**Hand-over after the visit to the packing hall**

The customer moves dry goods in closed packs by hand between low belts and wants a machine to do it. They need a delta parallel picking robot with a turning tool, on its own floor stand, because the roof can't carry one. We expect to build about 60 a year.

What it has to do:
- Work over a 1,200 mm circle with 8 kg at the tool.
- Move up and down by 80 mm anywhere in that circle, and by 300 mm within the middle 600 mm. They will set the belt height to suit.
- Make 150 cycles a minute with 0.1 kg at the circle's centre, each cycle 300 mm across and back.
- Return to a point within 0.2 mm.
- Turn the tool 360° either way, with no more than 1° of play.

Where it goes:
- Belts run from side to side and people work at the front, so only the rear may be blocked at belt level.
- The fixed parts must fit 1,150 mm wide, 1,500 mm deep and 1,850 mm high. The floor there takes 450 kg.
- The hall is dry, 5 to 40 °C, and the cell is fenced.

What it connects to:
- Grippers screw into a G1/4 thread and need ten control lines. The air hose comes with the gripper.
- The supply is 380 V three-phase, 6.3 kW. The control cabinet with the servo drives is separate and stands up to 5 m away.
- No robot cable may hang in view over the goods.

Safety and upkeep:
- The arms must stay up when the power fails.
- If control is lost at full speed with 8 kg on, mechanical stops must halt each arm before it strikes the structure. Damage to the robot itself is accepted.
- The shift fitter must be able to change a damaged rod with simple hand tools.

---

## What the picking cycle asks

At 150 cycles a minute, 300 mm must be covered in 0.2 s. With a smooth motion the peaks are 2 × 0.3 / 0.2 = 3 m/s and 2π × 0.3 / 0.2² = 47 m/s². The platform, with its share of rods and shaft, is about 4 kg, so it takes 190 N to move it.

The second case is 8 kg at the circle's edge, 12 kg moving in all. I take 3 g for it. The third is a runaway arm at full speed.

## Keeping the front and sides open

| Choice | Option | Result |
|---|---|---|
| Stand | four posts | two of them stand at the front |
| | one rear column | must stand about 800 mm back to clear the platform; same tube, sag (800/768)² × 2 = 2.2 times |
| | **two rear columns** | rear arm works between them; they clear the circle from 768 mm back |
| Tool drive | motor on the platform | adds 3.3 kg, or 155 N at 47 m/s², and a flexing cable |
| | **fixed motor, telescopic shaft** | light platform; some play |
| Rod joints | pinned forks | two bearing axes at each of 12 ends, and tools to open them |
| | **balls in sprung cups** | one ball joint an end; springs unhook by hand |

The columns are 180 × 180 × 6 mm tube, 726 mm apart and 768 mm behind the tool axis. At 668 mm their inner front corners would lie √(273² + 578²) = 639 mm out and hold the platform to a radius of roughly 520 mm. At 768 mm they lie √(273² + 678²) = 731 mm out, which gives it 92 mm more, roughly 610 mm. The 190 N sways the pair by F L³ / 6EI = 0.02 mm (L 1,300 mm, I 2.1 × 10⁷ mm⁴), joints not counted.

The 45 mm main plate is pocketed to a 10 mm floor. Two 120 × 40 × 4 mm box girders on top carry the overhang. One has 2.0 × 10⁶ mm⁴ at 3.3 kg/m; a solid 45 mm plate needs a strip 265 mm wide, 32 kg/m, for the same. A steel bar inside each girder spreads the screw load over its wall.

## Arm and rod lengths

The shoulder axes lie 226 mm out, the arms are 330 mm, the rods 830 mm, and the wrists lie 74 mm from the tool axis. The arms swing from 32° above level to 96.5° below.

The far side of the circle settles the rod. With the opposite arm right down, its elbow is 189 mm out on one side and the wrist 526 mm out on the other. That is 715 mm sideways, which a 700 mm rod can't span. At 830 mm the ball plane reaches the edge 528 mm above the floor. A ceiling of 620 mm, held by the controller, leaves about 92 mm over the whole circle. At 285 mm the radius is still about 380 mm.

The rods lean sideways by asin(600/830) = 46°. The rod ends are cut back to swing 50°.

## Shoulder torque and speed

A 2 kW, 3,000 rpm motor on a 30:1 planetary reducer of 1 arcmin gives 600°/s, 180 N m rated and 540 N m peak.

- **Pick cycle at the centre:** the rods lean 35° and act on a 288 mm lever. 3 m/s needs 3 × 0.58 / 0.288 = 6 rad/s, or 346°/s. 47 m/s² needs 95 rad/s²: 50 N m for rotor, reducer and arm (0.53 kg m²), and about 62 N m for the platform. With its weight that is about 120 N m.
- **8 kg at the edge:** about 35 N m to hold, and about 250 N m at 3 g, both estimates.

A 50:1 reducer would give 360°/s, only 4 % above what the pick cycle needs.

Each arm is cut from 38 mm plate with windows. Peak torque puts 540 / 0.33 = 1,640 N across its tip. The last window's chords bend as short beams: 820 N × 40 mm / 766 mm³ = 43 MPa, and about 50 MPa with the pull along them. Eleven M6 give the hub's joint to the reducer 570 N m of friction, by estimate only 6 % above the peak, so their grade and preload must be fixed and the joint proved before release.

## Turning the tool through a changing length

Between the arms' buffers the shaft's crosses are 515 to 1,134 mm apart. Two sections that close to 507 mm have at most 507 − 2 × 34 − 50 = 389 mm of stroke, so they end at 896 mm. Three sections are needed. A ball spline gives 341 mm; a flatted tube in a carbon tube gives 287 mm more. An O-ring's drag, about 100 N, holds the second stage still until the spline has run out.

The universal joints reach atan(600/642) = 43°. Their ears lie in one plane and both end axes are upright, so the tool turns evenly.

A 400 W motor on 10:1 gives 12 N m and 1,800°/s. Play is about 0.28° in the guide and 0.05° in the reducer.

## Stopping a runaway arm

At 600°/s (10.5 rad/s) and 8 kg at the edge:
- **Upward:** 0.53 + 12 × 0.38² = 2.3 kg m², about 124 J, into a 165 J elastomer damper over the plate's slot.
- **Downward:** 0.53 + 12 × 0.63² = 5.3 kg m², about 290 J, into a 334 J damper under the plate, which a heel on the arm meets.

## Pieces at 60 robots a year

This volume doesn't repay casting dies or injection moulds.

| Pieces | Material | Process and what it asks |
|---|---|---|
| Foot, caps, gussets | S235 | plasma or laser; caps drilled in one jig after welding |
| Columns | S235 tube | sawn; one milled for sockets |
| Main plate | 6061-T6 | routed from above, then turned over to drill and tap three M12 holes for the lower dampers |
| Girders; load bars | 6063-T6; S235 | sawn, drilled |
| Brackets, arms, rod ends, platform, loop | 6061-T6 | milled |
| Hood, pods | ABS | vacuum-formed 6 mm sheet, with draft |
| Slot guards | S235, 6 mm | laser-cut, folded, drilled after bending |
| Ball studs | stainless 420 | turned, hardened, ground |
| Cups | PTFE-filled acetal | turned, slit |
| Spindle, tube plug | stainless 303 | turned |
| Mount, cap, hub, sleeve, middle tube | 6061-T6 | turned; the sleeve's slot and the tube's flats milled |
| Tube guide, drag piston | phenolic laminate | turned; the guide's square opening milled |

Bought: motors with brakes and absolute encoders, reducers, universal joints, ball spline, bearings, dampers, springs, carbon tubes, fans and connectors.

## Cables that never bend

All four motors are fixed. Their cables cross under the hood and run down inside the right column to two sockets of different keying. The ten gripper lines end at a socket under the plate. An 80 mm fan blows into each motor pod.

## Building and servicing

Bolt down the stand, then fit plate, girders and lower dampers. Build each shoulder drive with its arm on the bench and screw it up from above the plate. Then come the tool drive, electrics, telescope and platform, with rods and springs after them. Pins set the axes' zero before pods and hood go on.

To change a rod, unhook the springs and push each end off its ball with a punch through its 4 mm hole.

## Check against the brief

| Target | Verdict |
|---|---|
| 1,200 mm circle | met: roughly 610 mm of radius in front of the columns, where it is tightest; at 600 mm the rear link pins end at most 560 + 74 + 32 = 666 mm back there, and the columns start at 678 mm |
| 80 mm and 300 mm of height | met: 92 and 335 mm |
| 8 kg | about 250 of 540 N m peak at 3 g, by estimate; to be tested |
| 150 cycles a minute | 120 of 180 N m; to be tested |
| 0.2 mm | to be tested; 3 arcmin in a reducer would be 630 × 0.00087 = 0.55 mm at the tool, out at the edge, if the load reverses, as it does between centre and edge, so the shoulders have dearer reducers of 1 arcmin (0.18 mm); whether the joints keep within the rest must be measured there |
| ±360°; 1° of play | turn met, as nothing in the shaft limits it, but the gripper's lead must be long enough to wind along; play about 0.33° plus joints, to be tested |
| Only the rear blocked | met: at belt level only the columns stand, from 678 mm behind the tool axis |
| Fixed parts' size | met: 1,020 × 1,429 × 1,642 mm, which leaves 71 mm for the cabinet's plugs behind the columns, to be checked; the elbows swing a little past each side |
| 450 kg | met: 168 + 206 = 374 kg, and a few kilograms of cable |
| 380 V, 6.3 kW | to be tested; motor ratings add up to 6.4 kW, so the cabinet must limit the mean |
| 5 to 40 °C; cabinet 5 m away | not shown yet: the motors' heat in the pods and under the hood at 40 °C must be measured, and the drop in the encoders' 5 V worked out |
| G1/4, ten lines, hidden cables | met for the robot; the gripper needs its own lead from the socket under the plate, in view over the goods; the buyer must say whether it may hang beside the air hose |
| Arms stay up | a brake on every motor; to be tested |
| Runaway stop | within rating with torque cut, to be tested; missed if peak torque stays on: about 182 J against 165 J upward, and past 334 J downward if the other arms hold. Larger dampers must take the drive's work too, downward at least 290 + 540 × 22/88 = 425 J (22 mm stroke, 88 mm lever). Squeezed, today's already fill slot and bracket to within 2 mm, so guards, heels, brackets and plate must be redrawn for the new size and force. The model that follows doesn't have the larger dampers yet, and can't be released until it does |
| Rod change | needs only hands and a punch; the force to be tested |

Trade-offs, and what they leave open:
- A full-speed hit on the lower stop can overload the reducer's bearings, slip the arm's joint, and buckle or throw off rods. Inspect all of them and set the zero again afterwards. The fence, with its belt openings, must be shown to stop a thrown rod or the loose platform with its 8 kg: ½ × 12 × (0.63 × 10.5)² = about 260 J.
- The columns' sway, estimated near 30 Hz at 668 mm of overhang and so near 30 × 668/768 = 26 Hz at 768 mm, limits how hard the motion can be tuned. Whether the pick cycle still settles within 0.2 mm has to be measured.
- At the edge under the ceiling, the telescope's sleeve passes a pod by only about 0.8 mm. A vacuum-formed pod can vary by more, so before release the pod must be reshaped there, or the ceiling lowered by some of the 12 mm to spare.
- The arms can reach beyond the safe space, so the controller must hold the platform inside it.

design.py (build123d, millimetres) builds the pieces and their assembly, and ends with product, the parts list, where each made piece names the folder of its shop programs. Its other words: bodies: what moves as one, the first standing still; joins: how the copies of a body hold; joints: a tree, each at 0 in the pose drawn; stops: copies that meet at the end of a range; loops: pins that close a linkage; couples: gears, screws, belts and cables; cables: drawn only; order: each copy with the way it comes from, and how far; show: about six seconds of the product at work; stands: false if it is held, hung or bolted down; mounted: what a wall, door or bench holds; yearly: how many are made in a year; spec: the ratings, loads, sizes and flows of such a product; drives: what moves each axis; tools: tool points with their payload. Part 1 of 3:

FILE: design.py
"""Four-axis delta picking robot on a two-column stand: 1200 mm working circle, 8 kg."""
import math
from functools import cache
from types import SimpleNamespace as Sizes

from build123d import *


def sin(a): return math.sin(math.radians(a))
def cos(a): return math.cos(math.radians(a))
def tan(a): return math.tan(math.radians(a))
def polar(r, a): return r * cos(a), r * sin(a)
def circle_of(d, count, first=0): return [polar(d / 2, first + 360 * k / count) for k in range(count)]
def corners(x, y): return [(-x, -y), (x, -y), (x, y), (-x, y)]
def turned(a, r, t): return r * cos(a) - t * sin(a), r * sin(a) + t * cos(a)


# Linkage
ARMS = (-30, 90, 210)  # where the three upper arms point
SHOULDER_R, SHOULDER_Z = 226, 1278
ARM_L, ROD_L, WRIST_R, BALL_SPAN = 330, 830, 74, 100
ARM_ANGLE, ARM_UP, ARM_DOWN = 6, -32, 96.5  # below level: as drawn, and through the stroke
ARM_FOLLOW = 32  # with one arm right down, the others are about this low, or the platform would leave the working circle
OVERRUN_UP, OVERRUN_DOWN = 1, 2  # degrees from each end of the stroke to its buffer
TOOL_ANGLE = 31
ELBOW_R, ELBOW_Z = SHOULDER_R + ARM_L * cos(ARM_ANGLE), SHOULDER_Z - ARM_L * sin(ARM_ANGLE)
WRIST_Z = ELBOW_Z - math.sqrt(ROD_L ** 2 - (ELBOW_R - WRIST_R) ** 2)
LEAD = 0.5  # lead-in of bores and spigots
DRIVEN, SLIP = -0.03, 0.05  # reamed holes about a dowel's size: where it is pressed in, and where it only locates
SOFT_GRIP = 0.4  # a polyurethane ring's bore is so much under its shaft

# Stand
FOOT_L, FOOT_W, FOOT_T, FOOT_R, FOOT_Y = 1020, 344, 30, 20, 711
COLUMN, COLUMN_WALL, COLUMN_R, COLUMN_X, COLUMN_Y = 180, 6, 14, 363, 768  # 100 nearer, they would cut into the working circle
ANCHOR_D, ANCHOR_SPAN, ANCHOR_Y, ANCHOR_PITCH = 17.5, 242, 606, 83
ANCHOR_HOLES = [(s * COLUMN_X + e * ANCHOR_SPAN / 2, ANCHOR_Y + k * ANCHOR_PITCH) for k in (0, 3, 1, 2) for s in (-1, 1) for e in (-1, 1)]
ANCHORS, ANCHOR_WASHER = ANCHOR_HOLES[:8], (17, 30, 3)
CAP_W, CAP_T, CAP_FRONT, CAP_BACK, CAP_R = 290, 25, -268, 107, (20, 40)  # about the column's middle
CAP_SCREWS = [(x, y) for x in (-118, 118) for y in (-238, -123, 77)]
CAP_DOWEL, CAP_EARTH, EARTH_LEDGE = (118, -180), (50, 77), 34  # the plate leaves a ledge of the cap bare for the stand's earth
DUCT_W, DUCT_L, DUCT_R = 156, 110, 14  # cable way through cap and plate
GUSSET_L, GUSSET_H, GUSSET_T, GUSSET_TOE = 165, 185, 20, 8
PANEL_W, PANEL_H, PANEL_T, PANEL_Z, PANEL_R = 150, 170, 4, 260, 8  # at the back of the right column
PANEL_SCREWS, PANEL_WINDOW = corners(64, 74), (114, 124)
SOCKET_Y, SOCKET_CUT, SOCKET_SCREWS, SOCKET_BACK = (-33, 33), (86, 35), corners(103 / 2, 32 / 2), 20  # heavy-duty socket, size 16B
BUTTON_Z, BUTTON_D = 1100, 16  # brake release, at the back of that column and outside the working circle

# Main plate and hood
PLATE_Z, PLATE_T, PLATE_FLOOR = 1356, 45, 10
PLATE_TOP, FLOOR_TOP = PLATE_Z + PLATE_T, PLATE_Z + PLATE_FLOOR
COLUMN_H = PLATE_Z - CAP_T - FOOT_T
HEAD_X, HEAD_BACK, HEAD_FRONT, HEAD_SLANT = 510, 880, 538, 382  # the six sides, from the tool axis
HEAD_R, NOSE_R = 55, 85  # the corners; the two at the nose are wider
SLOT_W, SLOT_ROOT, SLOT_MOUTH_R = 56, 236, 10
BAY_W, BAY_FRONT, BAY_BACK = 280, 381, 600  # the rear elbow rises through the plate here
RIM, RIB, POCKET_R, SLOT_RIM, BRACKET_PAD, HUB_R = 26, 16, 12, 58, 72, 120  # pockets under the hood
RIB_R = 148  # a rib runs beside each motor
WELL_D, WELL_BORE, WELL_FLOOR = 150, 90, 30  # seat of the fourth drive
DOWEL_FLOAT = 4  # the left dowel stands in a slot, as the columns' pitch is a welded size
GIRDER_W, GIRDER_H, GIRDER_WALL, GIRDER_FRONT, GIRDER_BACK = 40, 120, 4, -60, 865  # two box girders carry the overhang
GIRDER_X, GIRDER_LAND, GIRDER_ACCESS = COLUMN_X + CAP_SCREWS[0][0], 44, 20  # each stands on a solid land, under its cap's inner screws
GIRDER_Y = [-30 + 115 * k for k in range(5)]  # its own screws, ahead of the cap
LOAD_BAR_W, LOAD_BAR_T = 30, 15  # a steel bar in each girder spreads 40 kN a screw over the soft wall at 45 MPa
LOAD_BAR_TOP = PLATE_TOP + GIRDER_WALL + LOAD_BAR_T
EYES = [(-481, 745), (481, 745), (0, -102)]  # lifting eyes under the hood, round the centre of mass
FAN, FAN_T, FAN_BORE, FAN_AT, FAN_SCREWS = 80, 25, 76, (56, 165), corners(71.5 / 2, 71.5 / 2)  # one blows down into each pod
PLUG_HOLES = (32, 26, 26)  # for each motor's plugs
HOOD_H, HOOD_EDGE_R, HOOD_WALL, NOTCH_H, NOTCH_R = 241, 36, 3.9, 72, 5
HOOD_DRAFT = 1
HOOD_GAP = 0.3  # the hood stands on its blocks, clear of the plate
BLOCK_L, BLOCK_W, BLOCK_H, BLOCK_INSET = 40, 22, 20, 15  # glued inside the hood
BLOCKS = [(a, HEAD_SLANT - BLOCK_INSET, t) for a in (ARMS[0], ARMS[2]) for t in (-200, 200)] + [(ARMS[1], HEAD_BACK - BLOCK_INSET, t) for t in (-150, 150)]

# Shoulder: x outward, y up, z along the axis from the arm's middle toward the motor
AXIS_DROP = PLATE_Z - SHOULDER_Z
BRACKET_R, BRACKET_Z, BRACKET_T, BRACKET_SEAT, BRACKET_RECESS = 101, 24, 40, 20, 148
BRACKET_SCREWS, BRACKET_DOWELS = [(x, 44) for x in (-88, -64, 64, 88)], [(-76, 54), (76, 54)]  # x and z
POD_R, POD_START, POD_END, POD_END_R, POD_WALL = 105, 43, 435, 45, 3.5
POD_DRAFT = 1.5
POD_FLANGE, POD_FLANGE_END, POD_SCREWS = 127, 385, [(x, z) for x in (-118, 118) for z in (100, 355)]
POD_WASHER = (5.3, 15, 1.2)  # ISO 7093
POD_VENTS, POD_VENT_W = [(y, z) for y in (24, 38, 52, 66) for z in (150, 210, 270)], 8  # the air leaves by slots in the inner wall
POD_VENT_X, POD_VENT_RUN, POD_VENT_CUTTER = -95, 24, 32  # they are cut from inside with a disc
ARM_W, ARM_HUB_R, ARM_TAPER, ARM_CRANK, ARM_TIP_R = 38, 55, 6.8, 5, 15
ARM_NOSE, ARM_NOSE_R, ARM_THROAT, ARM_THROAT_R = 323, 8, 297, 14
ARM_CHORD, ARM_WINDOW_R, ARM_EYE, ARM_EYE_D = 11, 6.5, (309, -5), 16
ARM_WINDOWS = [(221, 290, 290, 198), (135, 208, 178, 165), (112, 123, 151, 86), (54, 98, 72, 54)]  # x of each window's corners: top two, bottom two
ARM_BALL = polar(ARM_L, -ARM_CRANK)
ARM_SEAT, ARM_POCKET, ARM_BORE = 4, (84, 14), 40
OUTPUT_D, OUTPUT_SCREWS, OUTPUT_DOWEL = 80, circle_of(63, 12, 90)[1:], polar(63 / 2, 90)  # ISO 9409-1, 63 bolt circle; eleven M6 hold 570 N m by friction
OUTPUT_Z = ARM_W / 2 - ARM_SEAT
ZERO_D, ARM_ZERO = 6, (80, -35)  # a mastering pin passes through the arm into the bracket when the arm is level
BRACKET_ZERO = turned(ARM_CRANK, *ARM_ZERO)
GUARD_L, GUARD_START, GUARD_SLOPE = 96, (61, 23), 31  # roofs each slot behind the hood's notch; x from the shoulder, z from the plate's top
GUARD_T, GUARD_BEND_R = 6, 8  # it bears the upper stop's full force
GUARD_TAB, GUARD_TAB_W, GUARD_SCREWS = 98, 22, [(x, t) for x in (110, 137) for t in (-49, 49)]
# Upper stop: the arm's back meets a hollow elastomer damper squarely; its stroke of 18 ends before the arm reaches the slot's root or the hood
BUFFER_D, BUFFER_H, BUFFER_AT, BUFFER_STUD = 43, 38, 42, 16  # squeezed, it swells to 55 between the guard's walls
BUFFER_END_D, BUFFER_BORE, BUFFER_FLOOR = 38, 26, 12  # the floor includes its screw's head
# Lower stop: a heel on the arm swings up against a larger damper under the plate, which stops the loaded robot from full speed only if the torque is cut
HEEL_BUFFER_D, HEEL_BUFFER_H, HEEL_BUFFER_M, HEEL_BUFFER_STUD, HEEL_BUFFER_AT = 54, 47, 12, 20, (-88, 0)  # x and z, on the flat of the heel
HEEL_BUFFER_END_D, HEEL_BUFFER_BORE, HEEL_BUFFER_FLOOR, HEEL_BUFFER_ROOM = 47, 32, 16, 70  # squeezed, it swells to 68 in a hollow of the bracket
HEEL_L, HEEL_T, HEEL_R, HEEL_ROOT, HEEL_ROOT_R = 118, 16, 4, 24, 20  # its length, its tip, and where it leaves the arm's lower edge
HEEL_FACE, HEEL_TURN = AXIS_DROP - HEEL_BUFFER_H, ARM_DOWN + OVERRUN_DOWN - ARM_CRANK

# Bought drives, z from the output or flange face backward
MOTOR = Sizes(side=100, pilot=95, pilot_h=5, circle=115, screw=6, flange=10, shaft=24, shaft_l=40, length=250, power=23)
WRIST_MOTOR = Sizes(side=60, pilot=50, pilot_h=3, circle=70, screw=5, flange=8, shaft=14, shaft_l=30, length=132, power=17)
SOCKETS_AT, SOCKET_H, PLUG_TOP = (0.5, 0.72, 0.92), 16, 48  # power, brake and encoder, as parts of a motor's length
BRAKE_D, ENCODER_D = 12, 15  # each circuit has a thread of its own, so no plug fits another's socket
REDUCER = Sizes(pilot=110, flange=145, flange_z=29, flange_t=8, screws=circle_of(135, 8, 22.5), length=140, ratio=30, last_stage=5,
                ring=84, sun=16.8, sun_z=66, hub=50, hub_z=100, neck=35, neck_z=88, clamp=(8, 17.5, 116), clamp_screw=6, room=66, plug=14)
WRIST_REDUCER = Sizes(pilot=52, body=70, screws=circle_of(62, 4), length=84, ratio=10, shaft=16, shaft_l=35,
                      ring=46, sun=4.6, sun_z=34, hub=30, hub_z=54, neck=16, neck_z=49, clamp=(4, 10.5, 67), clamp_screw=4, room=40, plug=10)
MOUNT_D, MOUNT_T, MOUNT_SPIGOT, MOUNT_SCREWS, MOUNT_ANGLE = 140, 11, 6, circle_of(118, 4, 45), -45

# Forearm: z along the rod from the ball's centre, y away from the other rod
BALL_D, NECK_D, NECK_END, COLLAR_D, COLLAR_AT, COLLAR_FLATS, STUD_THREAD = 24, 9, 16, 20, 23, 17, 16
STUD_SEAT = (BALL_SPAN - ARM_W) / 2
END_W, END_T, END_SHOULDER, END_CORNER, END_EDGE_R, END_RAMP = 36, 28, 48, 4, 6, 31
END_FACE = -3  # cup and metal end flush, past the ball's equator: a push along the rod can't lift the cup, and 1050 N press it with 13 MPa
SHANK_D, SHANK_END, TUBE_D, TUBE_BORE, GLUE = 27, 75, 22, 19, 0.1
CUP_D, CUP_BACK, CUP_SLIT, BALL_ROOM = 30, 8, 1, (20, 12.5)  # the cup is a slit ring, and the ball's crown stands out behind it
EJECT_D, EJECT_AT = 4, 6
PIN_AT, PIN_D, PIN_L = 35, 6, 64
LINK_X, LINK_L, LINK_T, LINK_EYE, LINK_HOLE, LINK_R = 25, 22, 2, 8, 3, (7, 4.5)  # a link and a spring on each side of a rod end
BUSH_D, BUSH_L, BUSH_PLAY = 11, 11, 0.2  # each link swings on an acetal bush
CLIP, CLIP_AT = (5, 11, 0.7), END_W / 2 + BUSH_L + 2 * BUSH_PLAY  # DIN 6799
SPRING_D, SPRING_WIRE, SPRING_COILS, SPRING_BODY = 13, 1.6, 10, 32  # 37 long free, 78 N as fitted at 53; two keep each pair of rod ends on their cups
HOOK_AT = BALL_SPAN / 2 - LINK_L - LINK_HOLE / 2 - math.sqrt((SPRING_D / 2 - SPRING_WIRE) ** 2 - (LINK_T / 2) ** 2) + 0.05  # from the spring's middle to a hook's centre

# Platform and tool: z from the plane of the six balls
PLATFORM_T, PLATFORM_WAIST, PLATFORM_BLEND, PLATFORM_HOLE, PLATFORM_HOLE_R = 32, 44, 20, 18, 50
BEARING, BEARING_LIP, BEARING_INNER = (20, 47, 14), 41, 30  # two 7204 B back to back, which bear 42 apart
BEARING_FLOOR, BEARING_TOP = -BEARING[2], BEARING[2]
RING_D, RING_T, RING_SCREWS, RING_SINK = 76, 5, circle_of(62, 4, 15), 9  # four countersunk M4
SHIM = (37, 46.8, 0.3)  # DIN 988, chosen so that the cap nips the outer rings
NUT_D, NUT_T, SHOULDER_D, THREAD_RELIEF = 32, 9, 26, 18.5  # KMK4, M20 x 1: it draws the inner rings together and so preloads the pair
HUB_D, HUB_BOTTOM, HUB_TOP, HUB_PIN, HUB_PIN_L = 44, 24, 63, 40, 40  # couples the lower yoke to the spindle
LOOP_TOP, LOOP_L, LOOP_H, LOOP_T, LOOP_BAR, LOOP_SIDE, LOOP_R, LOOP_INNER_R = -31, 114, 79, 22, 11, 8, 14, 6.5
FLANGE_D, FLANGE_T, FLANGE_PILOT, FLANGE_SCREWS, FLANGE_DOWEL = 52, 7, (10, 4), corners(19, 5.5), (11, 0)  # the spindle's flange; four M5 hold 70 N m by friction
TOOL_ZERO, TOOL_ZERO_D = 36, 4  # a mastering pin passes up through the loop into the platform
BOSS_L, BOSS_H, BOSS_R, LOOP_HOLES = 32, 19, 8, corners(36, 5.5)
TOOL_THREAD, TOOL_CORE, TOOL_TAPPED, TOOL_DRILLED = 13.157, 11.8, 14, 18  # G1/4 from below
AIR_PORT = 6  # M6 from above, for a swivel fitting, its thread
TOOL_Z = LOOP_TOP - LOOP_H - BOSS_H

# Telescopic shaft: lengths from the cross at each piece's own end of the shaft
YOKE_D, YOKE_BORE, YOKE_ROOT, YOKE_L, EAR_GAP, EAR_R, TRUNNION = 32, 16, 17, 34, 21, 5.5, 7  # DIN 808
YOKE_PIN, YOKE_PIN_D, YOKE_PIN_L, STUB_D = 26, 6, 30, YOKE_BORE - 0.02  # every yoke is pinned across its ears
UPPER_CROSS_Z, LOWER_CROSS = PLATE_Z + WELL_FLOOR + MOUNT_T - WRIST_REDUCER.shaft_l - YOKE_ROOT, 83
SHAFT_L = UPPER_CROSS_Z - WRIST_Z - LOWER_CROSS
# The arms' buffers leave 515 to 1134 between the crosses, more than two sections can span. A ball spline does the work; below it a middle tube
# sticks in the carbon tube by the drag of an O-ring, about 100 N, and slips only when the spline has run to an end
SHAFT_SHORTEST = 507  # with both stages shut; as drawn, the middle tube is right in
PAD_T, PAD_GIVE = 12, 7  # a cellular polyurethane ring ends the spline's stroke each way
PAD_WASHER, PAD_ROOM, PAD_PLAY = (17, 28, 2.5), 14, 0.3  # the piston meets a washer in the sleeve, and its ring lies nipped between that and the nut
OUTER_D, OUTER_BORE, PLUG_FLANGE, PLUG_L, PLUG_HOLLOW = 36, 33, 2, 12, (26, 11)
SPLINE = Sizes(shaft=16, groove=3, nut=31, length=50, keyway=(4, 2, 20))  # ball spline 16
KEY_H, KEY_PLAY = 4, 0.04  # DIN 6885 A, bonded into the nut through the sleeve; with the spline's two grooves, the joints go together only in phase
PISTON_L, PISTON_FLOOR, PISTON_WASHER, PISTON_LOWEST = 6, 2, (6.4, 18, 1.6), 43  # steadies the shaft's free end
MIDDLE_D, MIDDLE_BORE, MIDDLE_FLATS, MIDDLE_START = 28, 21, 24, 41  # four flats carry the torque; both ends are turned down to them
SLEEVE_LAP, GUIDE_L, GUIDE_FLANGE, GUIDE_PLAY, GUIDE_CORNER_R = 16, 36, 2, 0.06, 4.8  # the play includes the tube's hard anodising
DRAG_L, DRAG_GAP, DRAG_RING, DRAG_GROOVE = 9, 1, (28, 3), (28.2, 4)  # the O-ring's carrier, and a groove that squeezes it by 20 %
SPLINE_TOP = SHAFT_SHORTEST - YOKE_L - PAD_T
NUT_END = SPLINE_TOP - SPLINE.length
MIDDLE_END = NUT_END - PAD_ROOM
GUIDE_TOP, OUTER_START = MIDDLE_END - SLEEVE_LAP, YOKE_L + PLUG_FLANGE
OUTER_END, PLUG_END = GUIDE_TOP - GUIDE_FLANGE, OUTER_START + PLUG_L
DRAG_TOP = PLUG_END + DRAG_GAP + DRAG_L
PISTON_END = SHAFT_SHORTEST - PAD_GIVE - PISTON_LOWEST
SPLINE_STROKE, SLIP_STROKE = MIDDLE_END - PISTON_L - PISTON_LOWEST - PAD_GIVE, GUIDE_TOP - GUIDE_L - DRAG_TOP  # 341 and 287: 1135 when drawn right out
SPLINE_OUT = SHAFT_L - SHAFT_SHORTEST

# Electrics under the hood
BOARD_L, BOARD_W, BOARD_T, BOARD_AT, BOARD_HOLES, PILLAR_H = 120, 70, 1.6, (345, 85), corners(54, 29), 10
BOARD_TOP = FLOOR_TOP + PILLAR_H + BOARD_T
BOARD_PLUGS = {"brake 4": (-42, 10), "brake 3": (-28, 10), "brake 2": (-14, 10), "brake 1": (0, 10), "supply": (24, 10),
               "fan 2": (50, 16), "fan 1": (50, 4), "fan 3": (50, -8), "user": (18, -9), "terminals": (18, -28)}
USER_AT, USER_D, EARTH_AT = (320, 5), 16, (COLUMN_X + 118, 380)
LANES = {"encoder 3": 7, "power 3": 11, "power 4": 7, "encoder 4": 7, "power 2": 11, "encoder 2": 7, "supply": 7, "user": 8, "power 1": 11, "encoder 1": 7, "earth": 4}
LANE_PITCH, COMB_Y, COMB_L, COMB_W, COMB_H, COMB_SCREWS = 13, 694, 178, 16, 20, (-81, 81)
COMB_GRIP = 0.4  # it presses each sheath, and so bears the cables that hang in the column
LANE_X = {name: (k - len(LANES) // 2) * LANE_PITCH for k, name in enumerate(LANES)}

PITCH = {3: 0.5, 4: 0.7, 5: 0.8, 6: 1, 8: 1.25, 10: 1.5, 12: 1.75, 16: 2}
CORE = {3: 2.5, 4: 3.3, 5: 4.2, 6: 5, 8: 6.8, 10: 8.5, 12: 10.2}
CLEAR = {3: 3.4, 4: 4.5, 5: 5.5, 6: 6.6, 8: 9, 12: 13.5}
CAP_HEAD = {3: (5.5, 2.5), 4: (7, 3), 5: (8.5, 4), 6: (10, 5), 8: (13, 6), 12: (18, 10), 16: (24, 14)}
ON_BASE = (Align.CENTER, Align.CENTER, Align.MIN)
HANGING = (Align.CENTER, Align.CENTER, Align.MAX)


# ---------------------------------------------------------------- sketches and cutters
def half_section(*points):
    """Radii and heights of a turned shape."""
    with BuildSketch(Plane.XZ) as section:
        Polygon(*points, align=None)
    return section.sketch


def stepped(*steps):
    """The outline (r, z) of a row of diameters, each (d, from, to)."""
    return [point for d, start, end in steps for point in ((d / 2, start), (d / 2, end))]


def rounded(points, radius):
    with BuildSketch() as outline:
        Polygon(*points, align=None)
        fillet(outline.vertices(), radius)
    return outline.sketch


def within(*sides):
    """Corners of the region inside all sides, each (direction of its normal, distance from the origin)."""
    points = corners(2000, 2000)
    for angle, distance in sides:
        over = lambda p: p[0] * cos(angle) + p[1] * sin(angle) - distance
        kept = []
        for p, q in zip(points, points[1:] + points[:1]):
            if over(p) <= 0:
                kept.append(p)
            if over(p) * over(q) < 0:
                share = over(p) / (over(p) - over(q))
                kept.append((p[0] + share * (q[0] - p[0]), p[1] + share * (q[1] - p[1])))
        points = kept
    return points


@cache
def seat(d, depth):
    """A bore with its lead-in, down from z = 0."""
    with BuildPart() as cutter:
        revolve(half_section((0, 0), (d / 2 + LEAD, 0), (d / 2, -LEAD), (d / 2, -depth), (0, -depth)), Axis.Z)
    return cutter.part


@cache
def blind_thread(m, depth):
    """A tapped hole down from z = 0, drilled two pitches deeper."""
    floor = -depth - 2 * PITCH[m]
    with BuildPart() as cutter:
        revolve(half_section((0, 0), *stepped((m, 0, -depth), (CORE[m], -depth, floor)), (0, floor - CORE[m] / 2 / tan(70))), Axis.Z)
    return cutter.part


def blind_hole(d, depth):
    """Down from z = 0, ending in the drill's point."""
    with BuildPart() as cutter:
        revolve(half_section((0, 0), *stepped((d, 0, -depth)), (0, -depth - d / 2 / tan(70))), Axis.Z)
    return cutter.part


@cache
def make_ring(bore, outside, length, lead=0):
    with BuildPart() as ring:
        Cylinder(outside / 2, length, align=ON_BASE)
        Hole(bore / 2)
        if lead:
            chamfer(ring.edges().filter_by(GeomType.CIRCLE), lead)
    return ring.part


# ---------------------------------------------------------------- stand
def make_foot_plate():
    with BuildPart() as foot:
        with BuildSketch():
            with Locations((0, FOOT_Y)):
                RectangleRounded(FOOT_L, FOOT_W, FOOT_R)
        extrude(amount=FOOT_T)
        with Locations(*ANCHOR_HOLES):
            Hole(ANCHOR_D / 2)
    return foot.part


def make_column():
    with BuildPart() as column:
        with BuildSketch():
            RectangleRounded(COLUMN, COLUMN, COLUMN_R)
            RectangleRounded(COLUMN - 2 * COLUMN_WALL, COLUMN - 2 * COLUMN_WALL, COLUMN_R - COLUMN_WALL, mode=Mode.SUBTRACT)
        extrude(amount=COLUMN_H)
    return column.part


def make_cable_column():
    back = Plane((0, COLUMN / 2, PANEL_Z - FOOT_T), x_dir=(-1, 0, 0), z_dir=(0, 1, 0))
    with BuildPart() as column:
        add(make_column())
        with BuildSketch(back):
            RectangleRounded(*PANEL_WINDOW, PANEL_R)
            with Locations(*PANEL_SCREWS):
                Circle(5 / 2)
            with Locations((0, BUTTON_Z - PANEL_Z)):
                Circle(BUTTON_D / 2)
        extrude(amount=-COLUMN_WALL, mode=Mode.SUBTRACT)
    return column.part


def make_column_cap():
    with BuildPart() as cap:
        with BuildSketch() as outline:
            with Locations((0, (CAP_FRONT + CAP_BACK) / 2)):
                Rectangle(CAP_W, CAP_BACK - CAP_FRONT)
            fillet(outline.vertices().group_by(Axis.Y)[0], CAP_R[0])
            fillet(outline.vertices().group_by(Axis.Y)[-1], CAP_R[1])
            RectangleRounded(DUCT_W, DUCT_L, DUCT_R, mode=Mode.SUBTRACT)
        extrude(amount=CAP_T)
        with Locations(*CAP_SCREWS):
            Hole(12 / 2)
        with Locations(CAP_DOWEL):
            Hole((10 + DRIVEN) / 2)
        with Locations((*CAP_EARTH, CAP_T)):
            add(blind_thread(6, PLATE_TAPPED), mode=Mode.SUBTRACT)
    return cap.part


def make_gusset():
    with BuildPart() as gusset:
        with BuildSketch():
            Polygon((0, 0), (GUSSET_L, 0), (GUSSET_L, GUSSET_TOE), (GUSSET_TOE, GUSSET_H), (0, GUSSET_H), align=None)
        extrude(amount=GUSSET_T)
    return gusset.part


def make_socket_panel():
    with BuildPart() as panel:
        with BuildSketch():
            RectangleRounded(PANEL_W, PANEL_H, PANEL_R)
            with Locations(*PANEL_SCREWS):
                Circle(CLEAR[5] / 2, mode=Mode.SUBTRACT)
            with Locations(*[(0, y) for y in SOCKET_Y]):
                RectangleRounded(*SOCKET_CUT, 2, mode=Mode.SUBTRACT)
                with Locations(*SOCKET_SCREWS):
                    Circle(4 / 2, mode=Mode.SUBTRACT)
        extrude(amount=PANEL_T)
    return panel.part


# ---------------------------------------------------------------- head
def head_sides(inset=0):
    return [(a, d - inset) for a, d in ((0, HEAD_X), (90, HEAD_BACK), (180, HEAD_X), (ARMS[2], HEAD_SLANT), (270, HEAD_FRONT), (ARMS[0], HEAD_SLANT))]


def head_outline(inset=0):
    with BuildSketch() as outline:
        Polygon(*within(*head_sides(inset)), align=None)
        rows = outline.vertices().sort_by(Axis.Y)
        fillet(rows[2:], HEAD_R - inset)
        fillet(outline.vertices().sort_by(Axis.Y)[:2], NOSE_R - inset)
    return outline.sketch


def plate_pockets():
    """Pockets between each pair of arms, parted by the girders' lands, and those behind the rear motor."""
    pockets, edge, root = [], HEAD_SLANT - RIM, HEAD_SLANT - RIM + RIB
    inner, outer, cap = GIRDER_X - GIRDER_LAND / 2, GIRDER_X + GIRDER_LAND / 2, COLUMN_X + CAP_SCREWS[-1][0] - RIB
    between = [(0, inner), (180, inner)]
    for a, bands in zip(ARMS, ([[]], [between, [(180, -outer)]], [between, [(0, -outer)]])):
        sector = [*head_sides(RIM), (a, edge), (a - 120, edge), (a + 90, -BRACKET_PAD), (a + 150, -SLOT_RIM)]
        for band in bands:
            pockets.append(within(*sector, *band, (a + 180, -RIB_R - RIB / 2)))
            pockets.append(within(*sector, *band, (a, RIB_R - RIB / 2), (a + 120, -HUB_R), (a - 120, edge - RIB / 2)))
    box = lambda x0, x1, y0, y1: [(x0, y0), (x1, y0), (x1, y1), (x0, y1)]
    for s in (-1, 1):
        pockets.append(box(*sorted((s * outer, s * cap)), root, COMB_Y - RIB))
        pockets.append(box(*sorted((s * (BAY_W / 2 + RIB), s * inner)), root, HEAD_BACK - RIM))
    pockets.append(box(-cap, -outer, COMB_Y, HEAD_BACK - RIM))
    pockets.append(box(-BAY_W / 2, BAY_W / 2, BAY_BACK + RIB, HEAD_BACK - RIM))
    return pockets


def at_shoulders(points):
    """Places (x, z) beside a shoulder, in plan, for all three."""
    return [turned(a, SHOULDER_R + x, -z) for a in ARMS for x, z in points]


PLATE_SCREWS = [(s * COLUMN_X + x, COLUMN_Y + y) for s in (-1, 1) for x, y in CAP_SCREWS]
PLATE_DOWELS = [(s * COLUMN_X + CAP_DOWEL[0], COLUMN_Y + CAP_DOWEL[1]) for s in (-1, 1)]
HOOD_SCREWS = [turned(*block) for block in BLOCKS]
GUARD_HOLES, HEEL_HOLES = at_shoulders(GUARD_SCREWS), at_shoulders([HEEL_BUFFER_AT])
MOUNT_HOLES = [turned(MOUNT_ANGLE, x, y) for x, y in MOUNT_SCREWS]
PILLARS = [(BOARD_AT[0] + x, BOARD_AT[1] + y) for x, y in BOARD_HOLES]
COMB_HOLES = [(COLUMN_X + x, COMB_Y) for x in COMB_SCREWS]
GIRDER_SCREWS = [(s * GIRDER_X, y) for s in (-1, 1) for y in GIRDER_Y]
FAN_HOLES = at_shoulders([(FAN_AT[0] + x, FAN_AT[1] + z) for x, z in FAN_SCREWS])
PLATE_OPENINGS = [(FAN_BORE, at_shoulders([FAN_AT])), *[(d, at_shoulders([(0, OUTPUT_Z + REDUCER.length + at * MOTOR.length)])) for d, at in zip(PLUG_HOLES, SOCKETS_AT)]]
PLATE_TAPPED, LARGE_TAPPED = 15, 25  # depth of the blind threads: M6, and larger
DOWEL_HOLE = 10 + 2 * SLIP


def make_main_plate():
    with BuildPart() as plate:
        with BuildSketch() as outline:
            add(head_outline())
            for a in ARMS:
                with Locations(Rot(0, 0, a) * Pos(SLOT_ROOT, 0)):
                    RectangleRounded(BAY_BACK - SLOT_ROOT, SLOT_W, POCKET_R, align=(Align.MIN, Align.CENTER), mode=Mode.SUBTRACT)
            with Locations((0, (BAY_FRONT + BAY_BACK) / 2)):
                RectangleRounded(BAY_W, BAY_BACK - BAY_FRONT, POCKET_R, mode=Mode.SUBTRACT)
            mouths = [Vector(*turned(a, r, t)) for a, r in zip(ARMS, (HEAD_SLANT, BAY_FRONT, HEAD_SLANT)) for t in (-SLOT_W / 2, SLOT_W / 2)]
            fillet([v for v in outline.vertices() if any((Vector(v) - m).length < 1 for m in mouths)], SLOT_MOUTH_R)
            for d, places in PLATE_OPENINGS:
                with Locations(*places):
                    Circle(d / 2, mode=Mode.SUBTRACT)
            with Locations(PLATE_DOWELS[0]):
                SlotCenterToCenter(DOWEL_FLOAT, DOWEL_HOLE, mode=Mode.SUBTRACT)
            with Locations((COLUMN_X, COLUMN_Y + EARTH_LEDGE / 2)):
                RectangleRounded(DUCT_W, DUCT_L + EARTH_LEDGE, DUCT_R, mode=Mode.SUBTRACT)
        extrude(amount=PLATE_T)
        with BuildSketch(Plane.XY.offset(PLATE_FLOOR)):
            for pocket in plate_pockets():
                add(rounded(pocket, POCKET_R))
        extrude(amount=PLATE_T, mode=Mode.SUBTRACT)
        with Locations((0, 0, WELL_FLOOR)):
            Cylinder(WELL_D / 2, PLATE_T, align=ON_BASE, mode=Mode.SUBTRACT)
            add(seat(WELL_BORE, WELL_FLOOR), mode=Mode.SUBTRACT)
        for d, places in ((CLEAR[12], PLATE_SCREWS), (DOWEL_HOLE, PLATE_DOWELS[1:]), (CLEAR[8], at_shoulders(BRACKET_SCREWS)), (8 + SLIP, at_shoulders(BRACKET_DOWELS)),
                          (CLEAR[5], HOOD_SCREWS), (5, at_shoulders(POD_SCREWS)), (4, PILLARS + FAN_HOLES), (USER_D, [USER_AT])):
            with Locations(*places):
                Hole(d / 2)
        with Locations(*[(x, y, PLATE_T) for x, y in (*GUARD_HOLES, *COMB_HOLES, EARTH_AT)], *[(x, y, WELL_FLOOR) for x, y in MOUNT_HOLES]):
            add(blind_thread(6, PLATE_TAPPED), mode=Mode.SUBTRACT)
        with Locations(*[(x, y, PLATE_T) for x, y in GIRDER_SCREWS + EYES]):
            add(blind_thread(12, LARGE_TAPPED), mode=Mode.SUBTRACT)
        with Locations(*[Pos(x, y) * Rot(180, 0, 0) for x, y in HEEL_HOLES]):
            add(blind_thread(HEEL_BUFFER_M, LARGE_TAPPED), mode=Mode.SUBTRACT)
    return plate.part


GIRDER_HOLES = [(0, y) for y in GIRDER_Y] + [(0, y) for x, y in PLATE_SCREWS if x == GIRDER_X]


def make_girder():
    """Its screws bear on the load bar inside, and are reached through the top."""
    with BuildPart() as girder:
        with BuildSketch(Plane.XZ.offset(-GIRDER_BACK)):
            with Locations((0, GIRDER_H / 2)):
                RectangleRounded(GIRDER_W, GIRDER_H, GIRDER_WALL)
                Rectangle(GIRDER_W - 2 * GIRDER_WALL, GIRDER_H - 2 * GIRDER_WALL, mode=Mode.SUBTRACT)
        extrude(amount=GIRDER_BACK - GIRDER_FRONT)
        with Locations(*[(x, y, GIRDER_H) for x, y in GIRDER_HOLES]):
            CounterBoreHole(CLEAR[12] / 2, GIRDER_ACCESS / 2, GIRDER_H / 2)
    return girder.part


def make_load_bar():
    with BuildPart() as bar:
        with Locations((0, (GIRDER_FRONT + GIRDER_BACK) / 2)):
            Box(LOAD_BAR_W, GIRDER_BACK - GIRDER_FRONT, LOAD_BAR_T, align=ON_BASE)
        with Locations(*GIRDER_HOLES):
            Hole(CLEAR[12] / 2)
    return bar.part


def hood_body(inset=0, below=0):
    """The hood as a solid, or the room in it."""
    with BuildPart() as body:
        foot = inset - below * tan(HOOD_DRAFT)
        with BuildSketch(Plane.XY.offset(-below)):
            add(head_outline(foot))
        extrude(amount=HOOD_H - inset + below, taper=HOOD_DRAFT)
        fillet(body.edges().group_by(Axis.Z)[-1], HOOD_EDGE_R - inset)
    return body.part


def make_hood():
    with BuildPart() as hood:
        add(hood_body())
        add(hood_body(HOOD_WALL), mode=Mode.SUBTRACT)
        with BuildSketch(*[Plane.YZ.rotated((0, 0, a)).offset(HEAD_SLANT) for a in (ARMS[0], ARMS[2])]):
            RectangleRounded(SLOT_W, 2 * NOTCH_H, NOTCH_R)
        extrude(amount=SLOT_W / 2, both=True, mode=Mode.SUBTRACT)
    return hood.part


BLOCK_FACE = BLOCK_INSET - HOOD_WALL - GLUE


def make_hood_block():
    with BuildPart() as block:
        with BuildSketch(Plane.XZ):
            Polygon((BLOCK_FACE - BLOCK_W, 0), (BLOCK_FACE, 0), (BLOCK_FACE - BLOCK_H * tan(HOOD_DRAFT), BLOCK_H), (BLOCK_FACE - BLOCK_W, BLOCK_H), align=None)
        extrude(amount=BLOCK_L / 2, both=True)
        Hole(5 / 2)
    return block.part


def pod_body(inset, start):
    """The pod as a solid, or the room in it."""
    r = POD_R - inset
    side = polar(r, -POD_DRAFT)
    top = side[0] + (AXIS_DROP - side[1]) * tan(POD_DRAFT)
    with BuildPart() as body:
        with BuildSketch(Plane.XY.offset(start)):
            with BuildLine():
                ThreePointArc((-side[0], side[1]), (0, -r), side)
                Polyline(side, (top, AXIS_DROP), (-top, AXIS_DROP), (-side[0], side[1]))
            make_face()
        extrude(amount=2 * POD_END)
        split(bisect_by=Plane((0, 0, POD_END - inset), z_dir=(0, -sin(POD_DRAFT), cos(POD_DRAFT))), keep=Keep.BOTTOM)
        fillet(body.faces().sort_by(Axis.Z)[-1].edges().sort_by(Axis.Y)[:-1], POD_END_R - inset)
    return body.part


def make_pod():
    under = AXIS_DROP - POD_WALL
    with BuildPart() as pod:
        add(pod_body(0, POD_START))
        with Locations((0, under, POD_START)):
            Box(2 * POD_FLANGE, POD_WALL, POD_FLANGE_END - POD_START, align=(Align.CENTER, Align.MIN, Align.MIN))
        add(pod_body(POD_WALL, POD_START), mode=Mode.SUBTRACT)
        with Locations(*[Pos(x, AXIS_DROP, z) * Rot(-90, 0, 0) for x, z in POD_SCREWS]):
            Hole(CLEAR[6] / 2, POD_WALL)
        with BuildSketch(*[Plane((POD_VENT_X, y, z), x_dir=(0, 0, 1), z_dir=(0, 1, 0)) for y, z in POD_VENTS]):
            SlotCenterToCenter(POD_VENT_RUN, POD_VENT_CUTTER)
        extrude(amount=POD_VENT_W / 2, both=True, mode=Mode.SUBTRACT)
    return pod.part


# ---------------------------------------------------------------- shoulder
BRACKET_TAPPED, BRACKET_REAMED = 24, 12


def make_drive_bracket():
    with BuildPart() as bracket:
        with BuildSketch(Plane.XY.offset(BRACKET_Z)):
            with BuildLine():
                ThreePointArc((-BRACKET_R, 0), (0, -BRACKET_R), (BRACKET_R, 0))
                Polyline((BRACKET_R, 0), (BRACKET_R, AXIS_DROP), (-BRACKET_R, AXIS_DROP), (-BRACKET_R, 0))
            make_face()
        extrude(amount=BRACKET_T)
        with Locations((0, 0, BRACKET_Z + BRACKET_T)):
            add(seat(BRACKET_RECESS, BRACKET_T - BRACKET_SEAT), mode=Mode.SUBTRACT)
        with Locations((0, 0, BRACKET_Z + BRACKET_SEAT)):
            add(seat(REDUCER.pilot + SLIP, BRACKET_SEAT), mode=Mode.SUBTRACT)
        with Locations(*REDUCER.screws):
            Hole(5 / 2)
        with Locations(*[Pos(x, AXIS_DROP, z) * Rot(-90, 0, 0) for x, z in BRACKET_SCREWS]):
            add(blind_thread(8, BRACKET_TAPPED), mode=Mode.SUBTRACT)
        with Locations(*[Pos(x, AXIS_DROP, z) * Rot(-90, 0, 0) for x, z in BRACKET_DOWELS]):
            add(seat(8 + DRIVEN, BRACKET_REAMED), mode=Mode.SUBTRACT)
        with Locations(Pos(*BRACKET_ZERO, BRACKET_Z) * Rot(180, 0, 0)):
            add(seat(ZERO_D, BRACKET_REAMED), mode=Mode.SUBTRACT)
        with Locations(Pos(HEEL_BUFFER_AT[0], AXIS_DROP, HEEL_BUFFER_AT[1]) * Rot(-90, 0, 0)):
            Cylinder(HEEL_BUFFER_ROOM / 2, HEEL_BUFFER_H, align=HANGING, mode=Mode.SUBTRACT)
    return bracket.part


def arm_edge(x, inset=0):
    """Half the upper arm's height at x."""
    return ARM_HUB_R / cos(ARM_TAPER) - x * tan(ARM_TAPER) - inset


def tip_tangent(point, side):
    """Where a line from the point touches the boss round the elbow's axis."""
    dx, dy = point[0] - ARM_BALL[0], point[1] - ARM_BALL[1]
    x, y = polar(ARM_TIP_R, math.degrees(math.atan2(dy, dx) + side * math.acos(ARM_TIP_R / math.hypot(dx, dy))))
    return ARM_BALL[0] + x, ARM_BALL[1] + y

def make_upper_arm():
    top = polar(ARM_HUB_R, 90 - ARM_TAPER)
    nose, throat, root = (ARM_NOSE, arm_edge(ARM_NOSE)), (ARM_THROAT, -arm_edge(ARM_THROAT)), (HEEL_ROOT, -arm_edge(HEEL_ROOT))
    heel = [turned(HEEL_TURN, x, y) for x, y in ((-HEEL_L, HEEL_FACE - HEEL_T), (-HEEL_L, HEEL_FACE), (-math.sqrt(ARM_HUB_R ** 2 - HEEL_FACE ** 2), HEEL_FACE))]
    with BuildPart() as arm:
        with BuildSketch() as outline:
            with BuildLine():
                Polyline(top, nose, tip_tangent(nose, -1))
                ThreePointArc(tip_tangent(nose, -1), (ARM_BALL[0], ARM_BALL[1] - ARM_TIP_R), tip_tangent(throat, 1))
                Polyline(tip_tangent(throat, 1), throat, root, *heel)
                ThreePointArc(heel[-1], (-ARM_HUB_R, 0), top)
            make_face()
            for corner, radius in ((nose, ARM_NOSE_R), (throat, ARM_THROAT_R), *zip((root, *heel), (HEEL_ROOT_R, HEEL_R, HEEL_R, HEEL_ROOT_R))):
                fillet(outline.vertices().sort_by_distance((*corner, 0))[0], radius)
            for window in ARM_WINDOWS:
                add(rounded([(x, side * arm_edge(x, ARM_CHORD)) for x, side in zip(window, (1, 1, -1, -1))], ARM_WINDOW_R), mode=Mode.SUBTRACT)
        extrude(amount=ARM_W / 2, both=True)
        with Locations((0, 0, ARM_W / 2)):
            add(seat(OUTPUT_D, ARM_SEAT), mode=Mode.SUBTRACT)
        with Locations(Pos(0, 0, -ARM_W / 2) * Rot(180, 0, 0)):
            add(seat(*ARM_POCKET), mode=Mode.SUBTRACT)
        for d, places in ((ARM_BORE, [(0, 0)]), (CLEAR[6], OUTPUT_SCREWS), (6 + DRIVEN, [OUTPUT_DOWEL]), (ZERO_D, [ARM_ZERO]), (ARM_EYE_D, [ARM_EYE]), (10, [ARM_BALL])):
            with Locations(*places):
                Hole(d / 2)
    return arm.part


ROOF = Pos(GUARD_START[0], 0, GUARD_START[1]) * Rot(0, -GUARD_SLOPE, 0)
GUARD_EAVES = [((p := (ROOF * Pos(x, 0, -GUARD_BEND_R)).position).X, p.Z) for x in (0, GUARD_L)]  # where the roof's bends end


def make_slot_guard():
    t, half, (back, front) = GUARD_T, SLOT_W / 2, GUARD_EAVES
    inner, outer = GUARD_BEND_R, GUARD_BEND_R + t
    with BuildPart() as guard:
        with BuildSketch(Plane(ROOF * Plane.YZ.location)):
            with Locations((0, -2 * inner)):
                RectangleRounded(SLOT_W + 2 * t, 4 * inner + 2 * t, outer)
                RectangleRounded(SLOT_W, 4 * inner, inner, mode=Mode.SUBTRACT)
            split(bisect_by=Plane((0, -inner, 0), z_dir=(0, 1, 0)))
        extrude(amount=GUARD_L)
        for side in (-1, 1):
            with BuildSketch(Plane.XZ.offset(side * half)):
                Polygon((back[0], outer), (front[0], outer), front, back, align=None)
            extrude(amount=side * t)
            with BuildSketch(Plane.YZ.offset(GUARD_TAB)):
                with Locations((side * (half + outer), outer)):
                    Circle(outer)
                    Circle(inner, mode=Mode.SUBTRACT)
                with Locations((side * (half + outer / 2), outer / 2)):
                    Rectangle(outer, outer, mode=Mode.INTERSECT)
                with Locations((side * (half + outer + GUARD_TAB_W / 2), t / 2)):
                    Rectangle(GUARD_TAB_W, t)
            extrude(amount=front[0] - GUARD_TAB)
        for m, places in ((6, GUARD_SCREWS), (8, [ROOF * Pos(BUFFER_AT, 0, 0)])):
            with Locations(*places):
                Cylinder(CLEAR[m] / 2, 3 * t, mode=Mode.SUBTRACT)
    return guard.part


# ---------------------------------------------------------------- forearm
STUD_RELIEF, BALL_PLAY, NECK_R = (8, 3, 1), 0.03, 2  # the relief's diameter, width and radius


def ball_stud_section():
    """Radius along x, and y from the ball's centre."""
    r, end = BALL_D / 2 - BALL_PLAY, STUD_SEAT + STUD_THREAD
    neck = (NECK_D / 2, math.sqrt(r ** 2 - (NECK_D / 2) ** 2))
    with BuildSketch() as section:
        with BuildLine():
            ThreePointArc((0, -r), (r, 0), neck)
            Polyline(neck, (NECK_D / 2, NECK_END), *stepped((COLLAR_D, COLLAR_AT, STUD_SEAT), (10, STUD_SEAT, end - 1)), (4, end), (0, end), (0, -r))
        make_face()
        fillet([v for v in section.vertices() if abs(v.X - NECK_D / 2) < 0.01], NECK_R)
        with Locations((STUD_RELIEF[0] / 2, STUD_SEAT)):
            RectangleRounded(COLLAR_D, *STUD_RELIEF[1:], align=(Align.MIN, Align.MIN), mode=Mode.SUBTRACT)
    return section.sketch


def make_ball_stud():
    with BuildPart() as stud:
        with BuildSketch(Plane.XZ):
            add(ball_stud_section())
        revolve(axis=Axis.Z)
        with Locations(*[(0, s * (COLLAR_FLATS + COLLAR_D) / 2, NECK_END) for s in (-1, 1)]):
            Box(COLLAR_D, COLLAR_D, STUD_SEAT - NECK_END, align=ON_BASE, mode=Mode.SUBTRACT)
    return stud.part


def make_rod_end():
    outside, ramp_end = Plane.XZ.offset(-END_T / 2), END_RAMP + END_FACE + END_T / 2
    with BuildPart() as end:
        with BuildSketch(outside):
            with Locations((0, END_SHOULDER)):
                SlotCenterToCenter(2 * END_SHOULDER, END_W, rotation=90)
        extrude(amount=END_T)
        fillet(end.edges().group_by(Axis.Y)[-1], END_EDGE_R)
        with BuildSketch(outside):
            x, corner = END_W / 2, END_SHOULDER - END_CORNER
            Polygon((-x - 1, -END_W), (x + 1, -END_W), (x + 1, corner - 1), (x - END_CORNER, END_SHOULDER), (END_CORNER - x, END_SHOULDER), (-x - 1, corner - 1), align=None)
        extrude(amount=END_T, mode=Mode.INTERSECT)
        with BuildSketch(Plane.YZ):  # cut back so that the rod swings 50 degrees past the stud
            Polygon((END_FACE, -END_W), (END_FACE, END_RAMP), (-END_T / 2, ramp_end), (-END_T / 2, -END_W), align=None)
        extrude(amount=END_W, both=True, mode=Mode.SUBTRACT)
        with Locations((0, 0, END_SHOULDER)):
            Cylinder(SHANK_D / 2, SHANK_END - END_SHOULDER, align=ON_BASE)
        with Locations((0, 0, SHANK_END)):
            add(seat(TUBE_D + 2 * GLUE, SHANK_END - END_SHOULDER), mode=Mode.SUBTRACT)
        with Locations(Pos(0, END_FACE, 0) * Rot(90, 0, 0)):
            add(seat(CUP_D, CUP_BACK - END_FACE), mode=Mode.SUBTRACT)
            Cylinder(BALL_ROOM[0] / 2, BALL_ROOM[1] - END_FACE, align=HANGING, mode=Mode.SUBTRACT)
        with Locations(Pos(0, END_T / 2, EJECT_AT) * Rot(-90, 0, 0)):
            Hole(EJECT_D / 2, END_T / 2)
        with Locations(Pos(0, 0, PIN_AT) * Rot(0, 90, 0)):
            Hole(PIN_D / 2)
        with Locations(Pos(0, END_T / 2, PIN_AT) * Rot(-90, 0, 0)):
            Cylinder(4 / 2, END_T / 2 - 1.5, align=HANGING, mode=Mode.SUBTRACT)
    return end.part


CUP_PRESS = 0.09
CUP_R = (BALL_D + CUP_PRESS) / 2  # closes to the ball's size when the rod end is pushed on
CUP_MOUTH_R = math.sqrt(CUP_R ** 2 - END_FACE ** 2) + 0.3  # with a lead-in for the ball


def make_cup():
    """Of PTFE-filled acetal; z from the ball's centre. It springs over the ball by hand, and the rod end then keeps it shut. The slit lies across the rod, where no load goes."""
    r, mouth = (CUP_D + CUP_PRESS) / 2, CUP_MOUTH_R
    with BuildPart() as cup:
        revolve(half_section((mouth, END_FACE), (r, END_FACE), (r, CUP_BACK - LEAD), (r - LEAD, CUP_BACK), (0, CUP_BACK), (0, END_FACE + mouth)), Axis.Z)
        Sphere(CUP_R, mode=Mode.SUBTRACT)
        Box(CUP_D, CUP_SLIT, CUP_D, align=(Align.MIN, Align.CENTER, Align.CENTER), mode=Mode.SUBTRACT)
    return cup.part


CLIP_GROOVE = CLIP[2] + 0.05


def make_link_pin():
    """z from its middle."""
    with BuildPart() as pin:
        Cylinder(PIN_D / 2, PIN_L)
        chamfer(pin.edges().filter_by(GeomType.CIRCLE), LEAD)
        with Locations((0, 0, CLIP_AT), (0, 0, -CLIP_AT - CLIP_GROOVE)):
            add(make_ring(CLIP[0], CLIP[1], CLIP_GROOVE), mode=Mode.SUBTRACT)
    return pin.part


BUSH_BORE, BUSH_SEAT, BUSH_COLLAR = PIN_D + 0.1, LINK_EYE + 0.08, LINK_X - LINK_T / 2 - END_W / 2 - BUSH_PLAY


def make_link_bush():
    """z from the end toward the rod."""
    r = BUSH_SEAT / 2
    with BuildPart() as bush:
        revolve(half_section((BUSH_BORE / 2, 0), *stepped((BUSH_D, 0, BUSH_COLLAR), (BUSH_SEAT, BUSH_COLLAR, BUSH_L - 0.3)), (r - 0.3, BUSH_L), (BUSH_BORE / 2, BUSH_L)), Axis.Z)
    return bush.part


def make_link():
    """x from the pin to the spring."""
    slope = math.degrees(math.asin((LINK_R[0] - LINK_R[1]) / LINK_L))
    eye, nose = polar(LINK_R[0], 90 - slope), polar(LINK_R[1], 90 - slope)
    with BuildPart() as link:
        with BuildSketch():
            with BuildLine():
                ThreePointArc(eye, (-LINK_R[0], 0), (eye[0], -eye[1]))
                ThreePointArc((LINK_L + nose[0], -nose[1]), (LINK_L + LINK_R[1], 0), (LINK_L + nose[0], nose[1]))
                for side in (-1, 1):
                    Line((eye[0], side * eye[1]), (LINK_L + nose[0], side * nose[1]))
            make_face()
            Circle(LINK_EYE / 2, mode=Mode.SUBTRACT)
            with Locations((LINK_L, 0)):
                Circle(LINK_HOLE / 2, mode=Mode.SUBTRACT)
        extrude(amount=LINK_T)
    return link.part


def make_spring():
    """A tension spring with two hooks, z from its middle."""
    r, sweep_angle, count = (SPRING_D - SPRING_WIRE) / 2, 360 * SPRING_COILS - 90, 10 * SPRING_COILS
    coil = [(*polar(r, 90 + sweep_angle * (k / count - 0.5) + 180 * (SPRING_COILS % 2)), SPRING_BODY * (k / count - 0.5)) for k in range(count + 1)]
    hook = [(*polar(r, 72), SPRING_BODY / 2 + 0.8), (*polar(r, 87), SPRING_BODY / 2 + 2.8), *[(0, r * cos(a), HOOK_AT + r * sin(a)) for a in range(0, 201, 20)]]
    with BuildPart() as spring:
        with BuildLine() as wire:
            Spline(*[(-x, y, -z) for x, y, z in hook[::-1]], *coil, *hook)
        with BuildSketch(Plane(wire.line @ 0, z_dir=wire.line % 0)):
            Circle(SPRING_WIRE / 2)
        sweep(path=Wire([wire.edge().trim(k / 10, (k + 1) / 10) for k in range(10)]))
    return spring.part


# ---------------------------------------------------------------- platform and tool
RING_TAPPED, PLATFORM_ZERO, PLATFORM_REAMED = 9, polar(TOOL_ZERO, 60), 10


def platform_outline():
    half, tip = ARM_W / 2, WRIST_R + PLATFORM_T / 2
    root = (PLATFORM_WAIST - half * sin(60)) / cos(60)
    with BuildSketch() as outline:
        Polygon(*[turned(a, r, t) for a in (0, 120, 240) for r, t in ((root, -half), (tip, -half), (tip, half), (root, half))], align=None)
        fillet([v for v in outline.vertices() if Vector(v).length < WRIST_R], PLATFORM_BLEND)
    return outline.sketch


def make_platform():
    with BuildPart() as platform:
        extrude(platform_outline(), PLATFORM_T / 2, both=True)
        for a in (0, 120, 240):
            with BuildSketch(Plane.XZ.rotated((0, 0, a))):
                with Locations((WRIST_R, 0)):
                    Rectangle(PLATFORM_T, 2 * PLATFORM_T, align=(Align.MIN, Align.CENTER))
                    Circle(PLATFORM_T / 2, mode=Mode.SUBTRACT)
                    Circle(10 / 2)
            extrude(amount=ARM_W / 2, both=True, mode=Mode.SUBTRACT)
        with Locations((0, 0, PLATFORM_T / 2)):
            add(seat(BEARING[1], PLATFORM_T / 2 - BEARING_FLOOR), mode=Mode.SUBTRACT)
            Hole(BEARING_LIP / 2)
            with PolarLocations(PLATFORM_HOLE_R, 3):
                Hole(PLATFORM_HOLE / 2)
            with Locations(*RING_SCREWS):
                add(blind_thread(4, RING_TAPPED), mode=Mode.SUBTRACT)
        with Locations(Pos(*PLATFORM_ZERO, -PLATFORM_T / 2) * Rot(180, 0, 0)):
            add(seat(TOOL_ZERO_D, PLATFORM_REAMED), mode=Mode.SUBTRACT)
    return platform.part


CAP_NOSE = BEARING_TOP + SHIM[2]


def make_bearing_cap():
    top, face, spigot = PLATFORM_T / 2 + RING_T, PLATFORM_T / 2, (BEARING[1] - 0.1) / 2
    with BuildPart() as cap:
        revolve(half_section((BEARING_LIP / 2, CAP_NOSE), (spigot - LEAD, CAP_NOSE), (spigot, CAP_NOSE + LEAD), (spigot, face),
                             (RING_D / 2, face), (RING_D / 2, top - 1), (RING_D / 2 - 1, top), (BEARING_LIP / 2, top)), Axis.Z)
        with Locations(*[(x, y, top) for x, y in RING_SCREWS]):
            CounterSinkHole(CLEAR[4] / 2, RING_SINK / 2, counter_sink_angle=90)
    return cap.part


HUB_FLOOR = LOWER_CROSS - YOKE_L
SPINDLE_TOP, FLANGE_TOP, SPINDLE_RELIEF, FLANGE_REAMED = HUB_FLOOR - LEAD, LOOP_TOP + FLANGE_T, 2, 5
ALONG_Y = Rot(-90, 0, 0)


def spindle_outline():
    """From the loop's pilot up to the stub's end."""
    pilot, end, r = (FLANGE_PILOT[0] - 0.02) / 2, LOOP_TOP - FLANGE_PILOT[1], BEARING[0] / 2
    return [(pilot - LEAD, end), (pilot, end + LEAD), (pilot, LOOP_TOP),
            *stepped((FLANGE_D, LOOP_TOP, FLANGE_TOP), (SHOULDER_D, FLANGE_TOP, BEARING_FLOOR), (BEARING[0], BEARING_FLOOR, HUB_BOTTOM - 0.75)), (r - 0.75, HUB_BOTTOM),
            *stepped((STUB_D, HUB_BOTTOM, SPINDLE_TOP - LEAD)), (STUB_D / 2 - LEAD, SPINDLE_TOP)]


def make_spindle():
    outline = spindle_outline()
    with BuildPart() as spindle:
        revolve(half_section((0, outline[0][1]), *outline, (0, SPINDLE_TOP)), Axis.Z)
        with Locations((0, 0, BEARING_TOP - SPINDLE_RELIEF / 2)):
            add(make_ring(THREAD_RELIEF, SHOULDER_D, SPINDLE_RELIEF), mode=Mode.SUBTRACT)
        with Locations(Pos(0, 0, HUB_PIN) * ALONG_Y):
            Hole(YOKE_PIN_D / 2)
        with Locations(*FLANGE_SCREWS):
            Hole(CLEAR[5] / 2)
        with Locations(Pos(*FLANGE_DOWEL, LOOP_TOP) * Rot(180, 0, 0)):
            add(blind_hole(4 + DRIVEN, FLANGE_REAMED + 1), mode=Mode.SUBTRACT)
    return spindle.part


HUB_SOCKET, HUB_PINS = YOKE_D + 0.03, (HUB_PIN, LOWER_CROSS - YOKE_PIN)


def make_yoke_hub():
    r = HUB_D / 2
    with BuildPart() as hub:
        revolve(half_section((0, HUB_BOTTOM), (r - 1, HUB_BOTTOM), (r, HUB_BOTTOM + 1), (r, HUB_TOP - 2), (r - 2, HUB_TOP), (0, HUB_TOP)), Axis.Z)
        with Locations((0, 0, HUB_TOP)):
            add(seat(HUB_SOCKET, HUB_TOP - HUB_FLOOR), mode=Mode.SUBTRACT)
            Hole(YOKE_BORE / 2)
        with Locations(*[Pos(0, 0, z) * ALONG_Y for z in HUB_PINS]):
            Hole(YOKE_PIN_D / 2)
    return hub.part


LOOP_REAMED = {"pilot": (FLANGE_PILOT[0], (0, 0)), "dowel": (4 + SLIP, FLANGE_DOWEL), "mastering pin": (TOOL_ZERO_D, (TOOL_ZERO, 0))}


def make_loop():
    """z from its top."""
    with BuildPart() as loop:
        with BuildSketch(Plane.XZ):
            with Locations((0, -LOOP_H / 2)):
                RectangleRounded(LOOP_L, LOOP_H, LOOP_R)
                RectangleRounded(LOOP_L - 2 * LOOP_SIDE, LOOP_H - 2 * LOOP_BAR, LOOP_INNER_R, mode=Mode.SUBTRACT)
        extrude(amount=LOOP_T / 2, both=True)
        with BuildSketch(Plane.XY.offset(-LOOP_H)):
            RectangleRounded(BOSS_L, LOOP_T, BOSS_R)
        extrude(amount=-BOSS_H)
        for d, place in (*LOOP_REAMED.values(), *[(5, place) for place in FLANGE_SCREWS]):
            with Locations(place):
                Cylinder(d / 2, LOOP_BAR, align=HANGING, mode=Mode.SUBTRACT)
        with Locations((0, 0, LOOP_BAR - LOOP_H)):
            Cylinder(AIR_PORT / 2, LOOP_BAR + BOSS_H, align=HANGING, mode=Mode.SUBTRACT)
            with Locations(*LOOP_HOLES):
                Cylinder(4 / 2, LOOP_BAR, align=HANGING, mode=Mode.SUBTRACT)
        with Locations(Pos(0, 0, -LOOP_H - BOSS_H) * Rot(180, 0, 0)):
            add(blind_hole(TOOL_CORE, TOOL_DRILLED), mode=Mode.SUBTRACT)
            Cylinder(TOOL_THREAD / 2, TOOL_TAPPED, align=HANGING, mode=Mode.SUBTRACT)
    return loop.part


# ---------------------------------------------------------------- fourth axis
MOUNT_PILOT = WELL_BORE - 0.15


def make_wrist_mount():
    spigot = MOUNT_PILOT / 2
    with BuildPart() as mount:
        revolve(half_section((0, -MOUNT_SPIGOT), (spigot - LEAD, -MOUNT_SPIGOT), (spigot, LEAD - MOUNT_SPIGOT), (spigot, 0), (MOUNT_D / 2, 0), (MOUNT_D / 2, MOUNT_T), (0, MOUNT_T)), Axis.Z)
        with Locations((0, 0, MOUNT_T)):
            add(seat(WRIST_REDUCER.pilot + SLIP, MOUNT_T + MOUNT_SPIGOT), mode=Mode.SUBTRACT)
        with Locations(*WRIST_REDUCER.screws):
            Hole(CLEAR[5] / 2)
        with Locations(*MOUNT_SCREWS):
            Hole(CLEAR[6] / 2)
    return mount.part


PISTON_D, PISTON_SEAT, PISTON_FLATS = MIDDLE_BORE - 0.3, SPLINE.shaft + SLIP, 19  # the air passes by its four flats
